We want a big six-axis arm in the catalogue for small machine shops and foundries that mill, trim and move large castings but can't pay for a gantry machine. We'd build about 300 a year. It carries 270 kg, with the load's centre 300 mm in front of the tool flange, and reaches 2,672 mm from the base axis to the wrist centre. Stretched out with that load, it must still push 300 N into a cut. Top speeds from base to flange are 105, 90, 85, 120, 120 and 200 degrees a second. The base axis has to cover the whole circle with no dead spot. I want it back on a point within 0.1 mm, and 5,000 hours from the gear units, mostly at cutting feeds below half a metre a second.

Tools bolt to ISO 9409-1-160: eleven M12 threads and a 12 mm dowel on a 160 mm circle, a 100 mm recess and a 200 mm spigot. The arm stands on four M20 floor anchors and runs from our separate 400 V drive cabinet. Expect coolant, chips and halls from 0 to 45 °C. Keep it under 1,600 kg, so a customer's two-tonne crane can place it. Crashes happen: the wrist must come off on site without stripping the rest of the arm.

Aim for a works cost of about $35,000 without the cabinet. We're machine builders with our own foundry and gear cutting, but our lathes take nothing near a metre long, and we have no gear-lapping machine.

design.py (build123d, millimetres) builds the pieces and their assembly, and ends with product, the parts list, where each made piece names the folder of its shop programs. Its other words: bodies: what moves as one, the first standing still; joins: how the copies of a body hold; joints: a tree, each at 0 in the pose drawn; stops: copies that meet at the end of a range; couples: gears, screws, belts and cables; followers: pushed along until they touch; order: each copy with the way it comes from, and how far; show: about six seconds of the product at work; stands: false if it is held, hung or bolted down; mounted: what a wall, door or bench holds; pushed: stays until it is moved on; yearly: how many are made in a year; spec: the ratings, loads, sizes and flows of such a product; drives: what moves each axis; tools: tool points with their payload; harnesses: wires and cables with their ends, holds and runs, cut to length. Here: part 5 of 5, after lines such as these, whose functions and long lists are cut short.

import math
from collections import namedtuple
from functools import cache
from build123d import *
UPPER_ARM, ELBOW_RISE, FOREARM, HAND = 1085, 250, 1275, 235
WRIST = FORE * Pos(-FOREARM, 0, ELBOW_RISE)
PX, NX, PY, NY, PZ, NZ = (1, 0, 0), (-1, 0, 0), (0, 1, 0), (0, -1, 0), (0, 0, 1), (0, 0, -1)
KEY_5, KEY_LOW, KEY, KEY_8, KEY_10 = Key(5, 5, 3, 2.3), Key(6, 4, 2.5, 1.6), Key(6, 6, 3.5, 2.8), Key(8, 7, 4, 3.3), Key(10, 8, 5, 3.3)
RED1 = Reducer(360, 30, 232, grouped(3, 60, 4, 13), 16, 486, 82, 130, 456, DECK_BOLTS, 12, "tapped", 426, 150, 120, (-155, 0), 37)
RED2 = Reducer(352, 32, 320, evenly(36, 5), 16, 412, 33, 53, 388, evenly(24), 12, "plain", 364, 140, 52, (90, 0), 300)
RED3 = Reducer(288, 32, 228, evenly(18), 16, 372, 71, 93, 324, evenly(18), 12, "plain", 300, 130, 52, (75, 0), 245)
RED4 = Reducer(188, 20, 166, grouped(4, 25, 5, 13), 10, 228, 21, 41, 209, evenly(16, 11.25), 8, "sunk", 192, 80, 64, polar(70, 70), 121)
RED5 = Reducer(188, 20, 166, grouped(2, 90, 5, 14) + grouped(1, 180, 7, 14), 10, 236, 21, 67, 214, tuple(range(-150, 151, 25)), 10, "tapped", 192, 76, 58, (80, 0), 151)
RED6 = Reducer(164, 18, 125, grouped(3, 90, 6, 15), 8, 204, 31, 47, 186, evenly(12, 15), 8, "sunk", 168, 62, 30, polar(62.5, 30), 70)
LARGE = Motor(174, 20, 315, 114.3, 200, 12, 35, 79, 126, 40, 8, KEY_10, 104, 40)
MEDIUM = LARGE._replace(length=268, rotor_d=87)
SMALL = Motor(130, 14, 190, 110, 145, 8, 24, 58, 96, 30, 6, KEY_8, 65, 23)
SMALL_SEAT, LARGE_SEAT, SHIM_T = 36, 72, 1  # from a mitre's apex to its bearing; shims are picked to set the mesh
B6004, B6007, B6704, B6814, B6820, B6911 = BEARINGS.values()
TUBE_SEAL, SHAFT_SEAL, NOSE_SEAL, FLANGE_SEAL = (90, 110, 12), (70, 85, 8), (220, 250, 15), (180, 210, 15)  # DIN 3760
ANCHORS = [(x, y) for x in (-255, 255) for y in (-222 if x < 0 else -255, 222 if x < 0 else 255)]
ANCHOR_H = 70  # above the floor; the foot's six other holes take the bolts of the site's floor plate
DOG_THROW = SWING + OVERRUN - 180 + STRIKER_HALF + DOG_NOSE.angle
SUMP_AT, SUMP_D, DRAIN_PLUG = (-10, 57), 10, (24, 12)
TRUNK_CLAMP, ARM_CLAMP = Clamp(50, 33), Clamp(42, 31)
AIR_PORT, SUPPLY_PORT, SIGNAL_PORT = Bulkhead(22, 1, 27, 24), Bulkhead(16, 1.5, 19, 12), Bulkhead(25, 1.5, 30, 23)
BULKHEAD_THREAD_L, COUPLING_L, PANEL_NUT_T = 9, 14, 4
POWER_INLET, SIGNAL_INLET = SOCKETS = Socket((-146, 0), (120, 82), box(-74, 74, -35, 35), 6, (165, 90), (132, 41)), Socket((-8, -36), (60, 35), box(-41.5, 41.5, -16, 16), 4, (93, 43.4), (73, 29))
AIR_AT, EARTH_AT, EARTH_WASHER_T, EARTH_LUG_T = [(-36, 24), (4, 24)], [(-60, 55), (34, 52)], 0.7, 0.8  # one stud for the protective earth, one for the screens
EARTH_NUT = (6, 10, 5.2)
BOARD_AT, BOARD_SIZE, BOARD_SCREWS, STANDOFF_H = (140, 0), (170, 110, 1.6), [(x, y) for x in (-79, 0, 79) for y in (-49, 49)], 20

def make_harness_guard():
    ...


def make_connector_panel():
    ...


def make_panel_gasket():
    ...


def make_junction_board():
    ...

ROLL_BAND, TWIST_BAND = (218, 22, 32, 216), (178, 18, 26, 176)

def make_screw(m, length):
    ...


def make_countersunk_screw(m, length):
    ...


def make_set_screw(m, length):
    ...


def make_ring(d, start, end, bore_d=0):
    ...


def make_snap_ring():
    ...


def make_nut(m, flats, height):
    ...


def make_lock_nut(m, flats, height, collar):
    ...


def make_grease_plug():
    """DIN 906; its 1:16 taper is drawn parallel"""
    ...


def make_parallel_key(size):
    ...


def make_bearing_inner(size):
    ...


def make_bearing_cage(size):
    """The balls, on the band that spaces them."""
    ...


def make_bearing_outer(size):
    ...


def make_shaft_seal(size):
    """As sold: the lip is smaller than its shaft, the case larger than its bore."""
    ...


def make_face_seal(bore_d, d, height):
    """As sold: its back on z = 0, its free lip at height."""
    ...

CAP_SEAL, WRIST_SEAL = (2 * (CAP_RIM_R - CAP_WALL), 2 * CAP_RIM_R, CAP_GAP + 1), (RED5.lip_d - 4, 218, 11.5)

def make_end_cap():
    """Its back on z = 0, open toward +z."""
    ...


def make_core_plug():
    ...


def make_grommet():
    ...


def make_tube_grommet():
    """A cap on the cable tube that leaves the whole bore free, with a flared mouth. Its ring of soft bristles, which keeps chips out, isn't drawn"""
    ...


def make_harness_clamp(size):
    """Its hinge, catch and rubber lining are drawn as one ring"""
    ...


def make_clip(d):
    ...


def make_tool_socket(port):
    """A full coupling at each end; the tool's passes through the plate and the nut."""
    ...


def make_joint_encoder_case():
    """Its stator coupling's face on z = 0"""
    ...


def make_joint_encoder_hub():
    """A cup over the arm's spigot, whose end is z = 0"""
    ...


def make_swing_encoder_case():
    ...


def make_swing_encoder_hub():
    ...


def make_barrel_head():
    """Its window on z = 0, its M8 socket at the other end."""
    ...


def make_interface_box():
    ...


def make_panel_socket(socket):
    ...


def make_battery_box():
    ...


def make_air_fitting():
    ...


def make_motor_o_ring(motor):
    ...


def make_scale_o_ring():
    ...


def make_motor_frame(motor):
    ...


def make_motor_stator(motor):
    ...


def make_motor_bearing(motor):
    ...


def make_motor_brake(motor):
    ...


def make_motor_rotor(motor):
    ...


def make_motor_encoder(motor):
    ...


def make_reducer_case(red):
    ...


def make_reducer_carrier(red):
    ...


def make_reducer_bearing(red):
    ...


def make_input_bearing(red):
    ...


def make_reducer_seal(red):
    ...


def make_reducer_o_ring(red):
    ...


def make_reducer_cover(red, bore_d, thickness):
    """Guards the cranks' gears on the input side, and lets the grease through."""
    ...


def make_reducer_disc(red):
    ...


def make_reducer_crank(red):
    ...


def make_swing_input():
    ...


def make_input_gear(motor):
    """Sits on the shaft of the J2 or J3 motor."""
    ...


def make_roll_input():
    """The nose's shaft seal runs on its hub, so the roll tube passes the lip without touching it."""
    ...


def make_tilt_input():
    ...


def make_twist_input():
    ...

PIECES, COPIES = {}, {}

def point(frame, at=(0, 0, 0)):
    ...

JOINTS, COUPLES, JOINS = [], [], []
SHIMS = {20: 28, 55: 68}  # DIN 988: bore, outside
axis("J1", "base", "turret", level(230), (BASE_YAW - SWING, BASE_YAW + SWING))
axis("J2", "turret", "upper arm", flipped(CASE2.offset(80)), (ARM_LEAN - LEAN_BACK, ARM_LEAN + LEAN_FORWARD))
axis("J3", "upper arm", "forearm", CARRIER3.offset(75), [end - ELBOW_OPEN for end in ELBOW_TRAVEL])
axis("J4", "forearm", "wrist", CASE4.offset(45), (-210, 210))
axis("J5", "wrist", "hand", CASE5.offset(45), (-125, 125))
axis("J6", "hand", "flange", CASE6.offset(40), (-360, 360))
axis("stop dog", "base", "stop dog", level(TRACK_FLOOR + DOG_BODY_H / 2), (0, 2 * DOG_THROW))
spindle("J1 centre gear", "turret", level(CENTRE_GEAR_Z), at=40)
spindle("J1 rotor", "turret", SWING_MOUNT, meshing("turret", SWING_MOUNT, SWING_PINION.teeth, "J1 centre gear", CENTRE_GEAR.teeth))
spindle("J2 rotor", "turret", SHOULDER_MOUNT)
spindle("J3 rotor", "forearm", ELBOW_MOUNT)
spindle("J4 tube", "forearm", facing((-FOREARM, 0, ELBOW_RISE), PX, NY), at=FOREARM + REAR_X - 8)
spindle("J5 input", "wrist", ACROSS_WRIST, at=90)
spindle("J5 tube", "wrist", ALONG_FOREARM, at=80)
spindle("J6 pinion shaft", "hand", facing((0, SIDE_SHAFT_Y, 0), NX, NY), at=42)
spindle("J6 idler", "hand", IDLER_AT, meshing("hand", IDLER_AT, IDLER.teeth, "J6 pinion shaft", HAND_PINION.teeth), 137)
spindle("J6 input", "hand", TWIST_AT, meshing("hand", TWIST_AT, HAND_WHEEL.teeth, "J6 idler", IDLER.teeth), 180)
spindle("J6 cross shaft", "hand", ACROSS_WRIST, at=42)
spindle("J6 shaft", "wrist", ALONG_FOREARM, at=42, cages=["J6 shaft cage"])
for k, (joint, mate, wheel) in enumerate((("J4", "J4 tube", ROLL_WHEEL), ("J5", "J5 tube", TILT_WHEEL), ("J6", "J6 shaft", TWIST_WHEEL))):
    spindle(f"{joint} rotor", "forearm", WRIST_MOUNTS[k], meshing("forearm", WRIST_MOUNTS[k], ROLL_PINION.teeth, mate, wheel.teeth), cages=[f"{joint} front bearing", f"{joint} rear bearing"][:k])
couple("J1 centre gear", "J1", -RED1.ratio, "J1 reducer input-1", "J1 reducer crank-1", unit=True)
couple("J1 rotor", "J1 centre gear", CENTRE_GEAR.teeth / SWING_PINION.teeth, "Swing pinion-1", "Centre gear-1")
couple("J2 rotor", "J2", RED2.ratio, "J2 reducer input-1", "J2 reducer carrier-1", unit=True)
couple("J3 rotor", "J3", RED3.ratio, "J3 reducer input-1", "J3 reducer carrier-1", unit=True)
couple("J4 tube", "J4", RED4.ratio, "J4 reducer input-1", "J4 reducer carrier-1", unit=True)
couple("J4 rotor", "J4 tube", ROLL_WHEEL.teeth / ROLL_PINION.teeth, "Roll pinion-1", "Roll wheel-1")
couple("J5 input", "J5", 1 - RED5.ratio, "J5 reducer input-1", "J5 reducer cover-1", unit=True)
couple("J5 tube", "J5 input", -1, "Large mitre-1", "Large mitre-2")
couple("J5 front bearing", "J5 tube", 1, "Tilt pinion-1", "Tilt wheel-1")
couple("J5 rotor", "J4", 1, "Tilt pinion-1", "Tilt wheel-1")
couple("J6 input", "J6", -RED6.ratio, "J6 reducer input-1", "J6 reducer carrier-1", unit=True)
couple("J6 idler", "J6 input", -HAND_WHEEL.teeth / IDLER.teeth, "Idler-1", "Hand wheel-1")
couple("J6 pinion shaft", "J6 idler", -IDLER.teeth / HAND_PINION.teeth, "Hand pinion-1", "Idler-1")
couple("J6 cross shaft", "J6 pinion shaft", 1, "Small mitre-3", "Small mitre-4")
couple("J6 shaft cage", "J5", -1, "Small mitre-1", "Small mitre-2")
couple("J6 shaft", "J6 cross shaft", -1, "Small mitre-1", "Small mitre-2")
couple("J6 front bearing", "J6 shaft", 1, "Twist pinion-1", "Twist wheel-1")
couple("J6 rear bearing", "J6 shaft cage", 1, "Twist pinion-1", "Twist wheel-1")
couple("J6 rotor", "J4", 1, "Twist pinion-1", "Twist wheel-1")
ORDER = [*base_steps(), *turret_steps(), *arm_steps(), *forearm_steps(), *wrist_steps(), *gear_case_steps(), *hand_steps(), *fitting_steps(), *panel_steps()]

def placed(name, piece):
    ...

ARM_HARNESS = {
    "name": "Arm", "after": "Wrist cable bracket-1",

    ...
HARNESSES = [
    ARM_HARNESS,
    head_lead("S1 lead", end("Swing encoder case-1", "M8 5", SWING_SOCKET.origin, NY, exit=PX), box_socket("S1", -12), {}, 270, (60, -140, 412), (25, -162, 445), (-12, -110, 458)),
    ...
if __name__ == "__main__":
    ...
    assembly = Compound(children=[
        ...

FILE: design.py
        *placed("Harness guard", make_harness_guard()),  # Harness guard
        *placed("Connector panel", make_connector_panel()),  # Connector panel
        *placed("Junction board", make_junction_board()),  # Junction board
        *placed("Panel gasket", make_panel_gasket()),  # Panel gasket
        *placed("Harness clamp 50", make_harness_clamp(TRUNK_CLAMP)),  # Harness clamp 50
        *placed("Anchor stud", make_ring(20, -ANCHOR_H, 0)),  # Anchor stud
        *placed("Anchor washer", make_ring(37, 0, 3, 21)),  # Anchor washer
        *placed("Anchor nut", make_nut(20, 30, 18)),  # Anchor nut
        *placed("J1 reducer case", make_reducer_case(RED1)),  # J1 reducer case
        *placed("J1 reducer carrier", make_reducer_carrier(RED1)),  # J1 reducer carrier
        *placed("J1 reducer main bearing", make_reducer_bearing(RED1)),  # J1 reducer main bearing
        *placed("J1 reducer seal", make_reducer_seal(RED1)),  # J1 reducer seal
        *placed("J1 reducer O-ring", make_reducer_o_ring(RED1)),  # J1 reducer O-ring
        *placed("J1 reducer disc", make_reducer_disc(RED1)),  # J1 reducer disc
        *placed("J1 reducer crank", make_reducer_crank(RED1)),  # J1 reducer crank
        *placed("J1 reducer input", make_swing_input()),  # J1 reducer input
        *placed("J1 reducer input bearing", make_input_bearing(RED1)),  # J1 reducer input bearing
        *placed("Bearing 6820 inner", make_bearing_inner(B6820)),  # Bearing 6820 inner
        *placed("Bearing 6820 outer", make_bearing_outer(B6820)),  # Bearing 6820 outer
        *placed("Bearing 6820 cage", make_bearing_cage(B6820)),  # Bearing 6820 cage
        *placed("Tube seal", make_shaft_seal(TUBE_SEAL)),  # Tube seal
        *placed("Tube grommet", make_tube_grommet()),  # Tube grommet
        *placed("Swing encoder case", make_swing_encoder_case()),  # Swing encoder case
        *placed("Swing encoder hub", make_swing_encoder_hub()),  # Swing encoder hub
        *placed("Joint encoder case", make_joint_encoder_case()),  # Joint encoder case
        *placed("Joint encoder hub", make_joint_encoder_hub()),  # Joint encoder hub
        *placed("Roll scale band", make_ring(*ROLL_BAND)),  # Roll scale band
        *placed("Twist scale band", make_ring(*TWIST_BAND)),  # Twist scale band
        *placed("Set screw", make_set_screw(4, 8)),  # Set screw
        *placed("Barrel read head", make_barrel_head()),  # Barrel read head
        *placed("Head nut", make_nut(8, 13, 4)),  # Head nut
        *placed("Harness clamp 42", make_harness_clamp(ARM_CLAMP)),  # Harness clamp 42
        *placed("Earth washer", make_ring(11, 0, EARTH_WASHER_T, 6.4)),  # Earth washer
        *placed("Earth screw", make_screw(6, 12)),  # Earth screw
        *placed("O-ring 110", make_motor_o_ring(LARGE)),  # O-ring 110
        *placed("Medium motor frame", make_motor_frame(MEDIUM)),  # Medium motor frame
        *placed("Medium motor stator", make_motor_stator(MEDIUM)),  # Medium motor stator
        *placed("Medium motor brake", make_motor_brake(MEDIUM)),  # Medium motor brake
        *placed("Medium motor encoder", make_motor_encoder(MEDIUM)),  # Medium motor encoder
        *placed("Medium motor bearing", make_motor_bearing(MEDIUM)),  # Medium motor bearing
        *placed("Medium motor rotor", make_motor_rotor(MEDIUM)),  # Medium motor rotor
        *placed("Interface box", make_interface_box()),  # Interface box
        *placed("J2 reducer case", make_reducer_case(RED2)),  # J2 reducer case
        *placed("J2 reducer carrier", make_reducer_carrier(RED2)),  # J2 reducer carrier
        *placed("J2 reducer main bearing", make_reducer_bearing(RED2)),  # J2 reducer main bearing
        *placed("J2 reducer seal", make_reducer_seal(RED2)),  # J2 reducer seal
        *placed("J2 reducer O-ring", make_reducer_o_ring(RED2)),  # J2 reducer O-ring
        *placed("J2 reducer disc", make_reducer_disc(RED2)),  # J2 reducer disc
        *placed("J2 reducer crank", make_reducer_crank(RED2)),  # J2 reducer crank
        *placed("J2 reducer input", make_input_gear(LARGE)),  # J2 reducer input
        *placed("Large motor frame", make_motor_frame(LARGE)),  # Large motor frame
        *placed("Large motor stator", make_motor_stator(LARGE)),  # Large motor stator
        *placed("Large motor brake", make_motor_brake(LARGE)),  # Large motor brake
        *placed("Large motor encoder", make_motor_encoder(LARGE)),  # Large motor encoder
        *placed("Large motor bearing", make_motor_bearing(LARGE)),  # Large motor bearing
        *placed("Large motor rotor", make_motor_rotor(LARGE)),  # Large motor rotor
        *placed("Grease plug", make_grease_plug()),  # Grease plug
        *placed("Core plug", make_core_plug()),  # Core plug
        *placed("J3 reducer case", make_reducer_case(RED3)),  # J3 reducer case
        *placed("J3 reducer carrier", make_reducer_carrier(RED3)),  # J3 reducer carrier
        *placed("J3 reducer main bearing", make_reducer_bearing(RED3)),  # J3 reducer main bearing
        *placed("J3 reducer seal", make_reducer_seal(RED3)),  # J3 reducer seal
        *placed("J3 reducer O-ring", make_reducer_o_ring(RED3)),  # J3 reducer O-ring
        *placed("J3 reducer disc", make_reducer_disc(RED3)),  # J3 reducer disc
        *placed("J3 reducer crank", make_reducer_crank(RED3)),  # J3 reducer crank
        *placed("Shaft seal", make_shaft_seal(SHAFT_SEAL)),  # Shaft seal
        *placed("J4 reducer case", make_reducer_case(RED4)),  # J4 reducer case
        *placed("J4 reducer carrier", make_reducer_carrier(RED4)),  # J4 reducer carrier
        *placed("J4 reducer main bearing", make_reducer_bearing(RED4)),  # J4 reducer main bearing
        *placed("J4 reducer seal", make_reducer_seal(RED4)),  # J4 reducer seal
        *placed("J4 reducer O-ring", make_reducer_o_ring(RED4)),  # J4 reducer O-ring
        *placed("J4 reducer disc", make_reducer_disc(RED4)),  # J4 reducer disc
        *placed("J4 reducer crank", make_reducer_crank(RED4)),  # J4 reducer crank
        *placed("J4 reducer input", make_roll_input()),  # J4 reducer input
        *placed("J4 reducer input bearing", make_input_bearing(RED4)),  # J4 reducer input bearing
        *placed("J3 reducer input", make_input_gear(MEDIUM)),  # J3 reducer input
        *placed("Nose seal", make_shaft_seal(NOSE_SEAL)),  # Nose seal
        *placed("Bearing 6814 inner", make_bearing_inner(B6814)),  # Bearing 6814 inner
        *placed("Bearing 6814 outer", make_bearing_outer(B6814)),  # Bearing 6814 outer
        *placed("Bearing 6814 cage", make_bearing_cage(B6814)),  # Bearing 6814 cage
        *placed("Bearing 6007 inner", make_bearing_inner(B6007)),  # Bearing 6007 inner
        *placed("Bearing 6007 outer", make_bearing_outer(B6007)),  # Bearing 6007 outer
        *placed("Bearing 6007 cage", make_bearing_cage(B6007)),  # Bearing 6007 cage
        *placed("Bearing 6004 inner", make_bearing_inner(B6004)),  # Bearing 6004 inner
        *placed("Bearing 6004 outer", make_bearing_outer(B6004)),  # Bearing 6004 outer
        *placed("Bearing 6004 cage", make_bearing_cage(B6004)),  # Bearing 6004 cage
        *placed("Bearing 6704 inner", make_bearing_inner(B6704)),  # Bearing 6704 inner
        *placed("Bearing 6704 outer", make_bearing_outer(B6704)),  # Bearing 6704 outer
        *placed("Bearing 6704 cage", make_bearing_cage(B6704)),  # Bearing 6704 cage
        *placed("Bearing 6911 inner", make_bearing_inner(B6911)),  # Bearing 6911 inner
        *placed("Bearing 6911 outer", make_bearing_outer(B6911)),  # Bearing 6911 outer
        *placed("Bearing 6911 cage", make_bearing_cage(B6911)),  # Bearing 6911 cage
        *placed("Dowel 8", make_ring(8, 0, 20)),  # Dowel 8
        *placed("O-ring 106", make_motor_o_ring(SMALL)),  # O-ring 106
        *placed("O-ring 163", make_scale_o_ring()),  # O-ring 163
        *placed("Small motor frame", make_motor_frame(SMALL)),  # Small motor frame
        *placed("Small motor stator", make_motor_stator(SMALL)),  # Small motor stator
        *placed("Small motor brake", make_motor_brake(SMALL)),  # Small motor brake
        *placed("Small motor encoder", make_motor_encoder(SMALL)),  # Small motor encoder
        *placed("Small motor bearing", make_motor_bearing(SMALL)),  # Small motor bearing
        *placed("Small motor rotor", make_motor_rotor(SMALL)),  # Small motor rotor
        *placed("J5 reducer case", make_reducer_case(RED5)),  # J5 reducer case
        *placed("J5 reducer carrier", make_reducer_carrier(RED5)),  # J5 reducer carrier
        *placed("J5 reducer main bearing", make_reducer_bearing(RED5)),  # J5 reducer main bearing
        *placed("J5 reducer seal", make_reducer_seal(RED5)),  # J5 reducer seal
        *placed("J5 reducer O-ring", make_reducer_o_ring(RED5)),  # J5 reducer O-ring
        *placed("J5 reducer disc", make_reducer_disc(RED5)),  # J5 reducer disc
        *placed("J5 reducer crank", make_reducer_crank(RED5)),  # J5 reducer crank
        *placed("J5 reducer cover", make_reducer_cover(RED5, RED5.bore + 2, 1.8)),  # J5 reducer cover
        *placed("J5 reducer input", make_tilt_input()),  # J5 reducer input
        *placed("J5 reducer input bearing", make_input_bearing(RED5)),  # J5 reducer input bearing
        *placed("Wrist seal", make_face_seal(*WRIST_SEAL)),  # Wrist seal
        *placed("Shim", make_ring(28, 0, 2, 20.1)),  # Shim
        *placed("Shim 20", make_ring(SHIMS[20], 0, SHIM_T, 20.1)),  # Shim 20
        *placed("Snap ring", make_snap_ring()),  # Snap ring
        *placed("Shim 55", make_ring(SHIMS[55], 0, SHIM_T, 55.1)),  # Shim 55
        *placed("Parallel key 5x5", make_parallel_key(KEY_5)),  # Parallel key 5x5
        *placed("Parallel key 6x4", make_parallel_key(KEY_LOW)),  # Parallel key 6x4
        *placed("Parallel key 6x6", make_parallel_key(KEY)),  # Parallel key 6x6
        *placed("Stud screw", make_countersunk_screw(8, 25)),  # Stud screw
        *placed("Drain plug", make_set_screw(*DRAIN_PLUG)),  # Drain plug
        *placed("Vent screw", make_set_screw(6, 6)),  # Vent screw
        *placed("Sleeve screw", make_set_screw(6, 10)),  # Sleeve screw
        *placed("Dowel 12", make_ring(12, 0, 20)),  # Dowel 12
        *placed("J6 reducer case", make_reducer_case(RED6)),  # J6 reducer case
        *placed("J6 reducer carrier", make_reducer_carrier(RED6)),  # J6 reducer carrier
        *placed("J6 reducer main bearing", make_reducer_bearing(RED6)),  # J6 reducer main bearing
        *placed("J6 reducer seal", make_reducer_seal(RED6)),  # J6 reducer seal
        *placed("J6 reducer O-ring", make_reducer_o_ring(RED6)),  # J6 reducer O-ring
        *placed("J6 reducer disc", make_reducer_disc(RED6)),  # J6 reducer disc
        *placed("J6 reducer crank", make_reducer_crank(RED6)),  # J6 reducer crank
        *placed("J6 reducer cover", make_reducer_cover(RED6, RED6.bore + 2, 5.9)),  # J6 reducer cover
        *placed("J6 reducer input", make_twist_input()),  # J6 reducer input
        *placed("J6 reducer input bearing", make_input_bearing(RED6)),  # J6 reducer input bearing
        *placed("Flange seal", make_shaft_seal(FLANGE_SEAL)),  # Flange seal
        *placed("End cap", make_end_cap()),  # End cap
        *placed("Air fitting", make_air_fitting()),  # Air fitting
        *placed("Panel nut", make_nut(AIR_PORT.thread, AIR_PORT.flats, PANEL_NUT_T)),  # Panel nut
        *placed("Panel nut M16", make_nut(SUPPLY_PORT.thread, SUPPLY_PORT.flats, PANEL_NUT_T)),  # Panel nut M16
        *placed("Panel nut M25", make_nut(SIGNAL_PORT.thread, SIGNAL_PORT.flats, PANEL_NUT_T)),  # Panel nut M25
        *placed("Tool socket", make_tool_socket(SIGNAL_PORT)),  # Tool socket
        *placed("Tool supply socket", make_tool_socket(SUPPLY_PORT)),  # Tool supply socket
        *placed("Lock nut", make_lock_nut(5, 8, 4.7, 1.5)),  # Lock nut
        *placed("Cable clip 5", make_clip(5)),  # Cable clip 5
        *placed("Grommet", make_grommet()),  # Grommet
        *placed("Cap seal", make_face_seal(*CAP_SEAL)),  # Cap seal
        *placed("Cable clip 10", make_clip(10)),  # Cable clip 10
        *placed("Power socket", make_panel_socket(POWER_INLET)),  # Power socket
        *placed("Signal socket", make_panel_socket(SIGNAL_INLET)),  # Signal socket
        *placed("Battery box", make_battery_box()),  # Battery box
        *placed("Nut M4", make_nut(4, 7, 3.2)),  # Nut M4
        *placed("Nut M6", make_nut(*EARTH_NUT)),  # Nut M6
        *placed("Earth nut", make_nut(*EARTH_NUT)),  # Earth nut
        *placed("Standoff", make_nut(3, 5.5, STANDOFF_H)),  # Standoff
        *placed("Screw M3x8", make_screw(3, 8)),  # Screw M3x8
        *placed("Screw M4x12", make_screw(4, 12)),  # Screw M4x12
        *placed("Screw M4x20", make_screw(4, 20)),  # Screw M4x20
        *placed("Screw M5x8", make_screw(5, 8)),  # Screw M5x8
        *placed("Screw M5x10", make_screw(5, 10)),  # Screw M5x10
        *placed("Screw M5x12", make_screw(5, 12)),  # Screw M5x12
        *placed("Screw M5x16", make_screw(5, 16)),  # Screw M5x16
        *placed("Screw M5x30", make_screw(5, 30)),  # Screw M5x30
        *placed("Screw M5x40", make_screw(5, 40)),  # Screw M5x40
        *placed("Screw M6x12", make_screw(6, 12)),  # Screw M6x12
        *placed("Screw M6x16", make_screw(6, 16)),  # Screw M6x16
        *placed("Screw M6x20", make_screw(6, 20)),  # Screw M6x20
        *placed("Screw M6x45", make_screw(6, 45)),  # Screw M6x45
        *placed("Screw M8x12", make_screw(8, 12)),  # Screw M8x12
        *placed("Screw M8x16", make_screw(8, 16)),  # Screw M8x16
        *placed("Screw M8x20", make_screw(8, 20)),  # Screw M8x20
        *placed("Screw M8x25", make_screw(8, 25)),  # Screw M8x25
        *placed("Screw M8x30", make_screw(8, 30)),  # Screw M8x30
        *placed("Screw M8x35", make_screw(8, 35)),  # Screw M8x35
        *placed("Screw M8x40", make_screw(8, 40)),  # Screw M8x40
        *placed("Screw M10x40", make_screw(10, 40)),  # Screw M10x40
        *placed("Screw M10x45", make_screw(10, 45)),  # Screw M10x45
        *placed("Screw M10x120", make_screw(10, 120)),  # Screw M10x120
        *placed("Screw M10x240", make_screw(10, 240)),  # Screw M10x240

        *placed("Screw M12x30", make_screw(12, 30)),  # Screw M12x30
        *placed("Screw M12x40", make_screw(12, 40)),  # Screw M12x40
        *placed("Screw M12x45", make_screw(12, 45)),  # Screw M12x45
        *placed("Screw M12x100", make_screw(12, 100)),  # Screw M12x100
        *placed("Screw M16x50", make_screw(16, 50)),  # Screw M16x50
        *placed("Screw M16x160", make_screw(16, 160)),  # Screw M16x160
    ])

BODIES = {body: [] for body in ["base", *(j["moves"] for j in JOINTS)]}
for piece, known in COPIES.items():
    for number, (body, _) in enumerate(known, 1):
        BODIES[body].append(f"{piece}-{number}")


def drive(joint, size, number, rated, peak, speed, **more):
    """Torques are the motor's, times the ratio, at 80% efficiency, and no more than the reducer bears: without end, and to start and stop."""
    moving = BODIES.get(f"{joint} front bearing", [f"{size} motor rotor-{number}"])
    return {"joint": joint, "by": [f"{size} motor frame-{number}", *moving], "rated": rated, "peak": peak, "speed": speed, "brake": True, **more}


TOOL_POINT = point(WRIST, (-HAND, 0, 0))
product = {
    "name": "Six-axis heavy payload industrial arm, 270 kg, 2672 mm",
    "yearly": 300,
    "pieces": PIECES,
    "bodies": BODIES,
    "joins": JOINS,
    "joints": JOINTS,
    "couples": COUPLES,
    "followers": [{"joint": "stop dog", "between": ["Stop dog-1", "Turret-1"], "pushed": True}],
    "stops": [{"joint": "stop dog", "at": at, "between": ["Stop dog-1", f"Stop buffer-{k}"]} for k, at in enumerate((0, 2 * DOG_THROW), 1)],
    # J2 has no balancer. Stretched out, gravity asks 6.0 kN m of it empty, 12.9 with the payload on the flange and 13.6 with it 300 further out, and then 6.3 of J3.
    # Their motors give 15.1 and 7.0 without end, which leaves 350 N to cut with in that worst pose, and more in every other.
    # "rated" holds at cutting feeds: J2's reducer lasts its 6000 h under 15 kN m at a mean 16 degrees a second (0.8 m/s at the tool), under 13.6 at 22, and under 9 at 90.
    # "speed" is the top speed between cuts. Lifting the stretched, loaded arm at it takes 42 of the motor's 46 A, and 27 kW from the cabinet for the 0.8 s that the move lasts.
    "drives": [drive("J1", "Medium", 1, 4800, 12000, 105), drive("J2", "Large", 1, 15000, 22500, 90), drive("J3", "Medium", 2, 7000, 17500, 85),
               drive("J4", "Small", 1, 1800, 4500, 120), drive("J5", "Small", 2, 1800, 4500, 120, **{"with": "J4"}), drive("J6", "Small", 3, 1000, 2500, 200, **{"with": "J5"})],
    "tools": [{"on": "Tool flange-1", "at": TOOL_POINT, "payload_kg": 270}],
    "harnesses": HARNESSES,
    "order": ORDER,
    "show": [{"move": {"J1": 35, "J2": 50, "J3": 15, "J4": 0, "J5": -71, "J6": 0}, "seconds": 1.6},
             {"move": {"J1": 35, "J2": 72, "J3": 22, "J4": 0, "J5": -56, "J6": 90}, "seconds": 0.9},
             {"move": {"J1": -30, "J2": 72, "J3": 22, "J4": 0, "J5": -56, "J6": -90}, "seconds": 1.5},
             {"move": {"J1": -30, "J2": 35, "J3": 25, "J4": 90, "J5": 60, "J6": 0}, "seconds": 1.4},
             {"move": {"J1": 0, "J2": 0, "J3": 0, "J4": 0, "J5": 0, "J6": 0}, "seconds": 1.2}],
    "stands": False,
    # The anchors go on into the floor, and are drawn down to it only
    "mounted": ["Base-1", *(f"Anchor stud-{k + 1}" for k in range(len(ANCHORS)))],
    "spec": {"grams": 1370000, "volts": 400, "loads": [{"on": "Tool flange-1", "newtons": 2650, "way": NZ, "at": TOOL_POINT}], "mates": [["Tool flange-1", "PCD 160"]]},
}
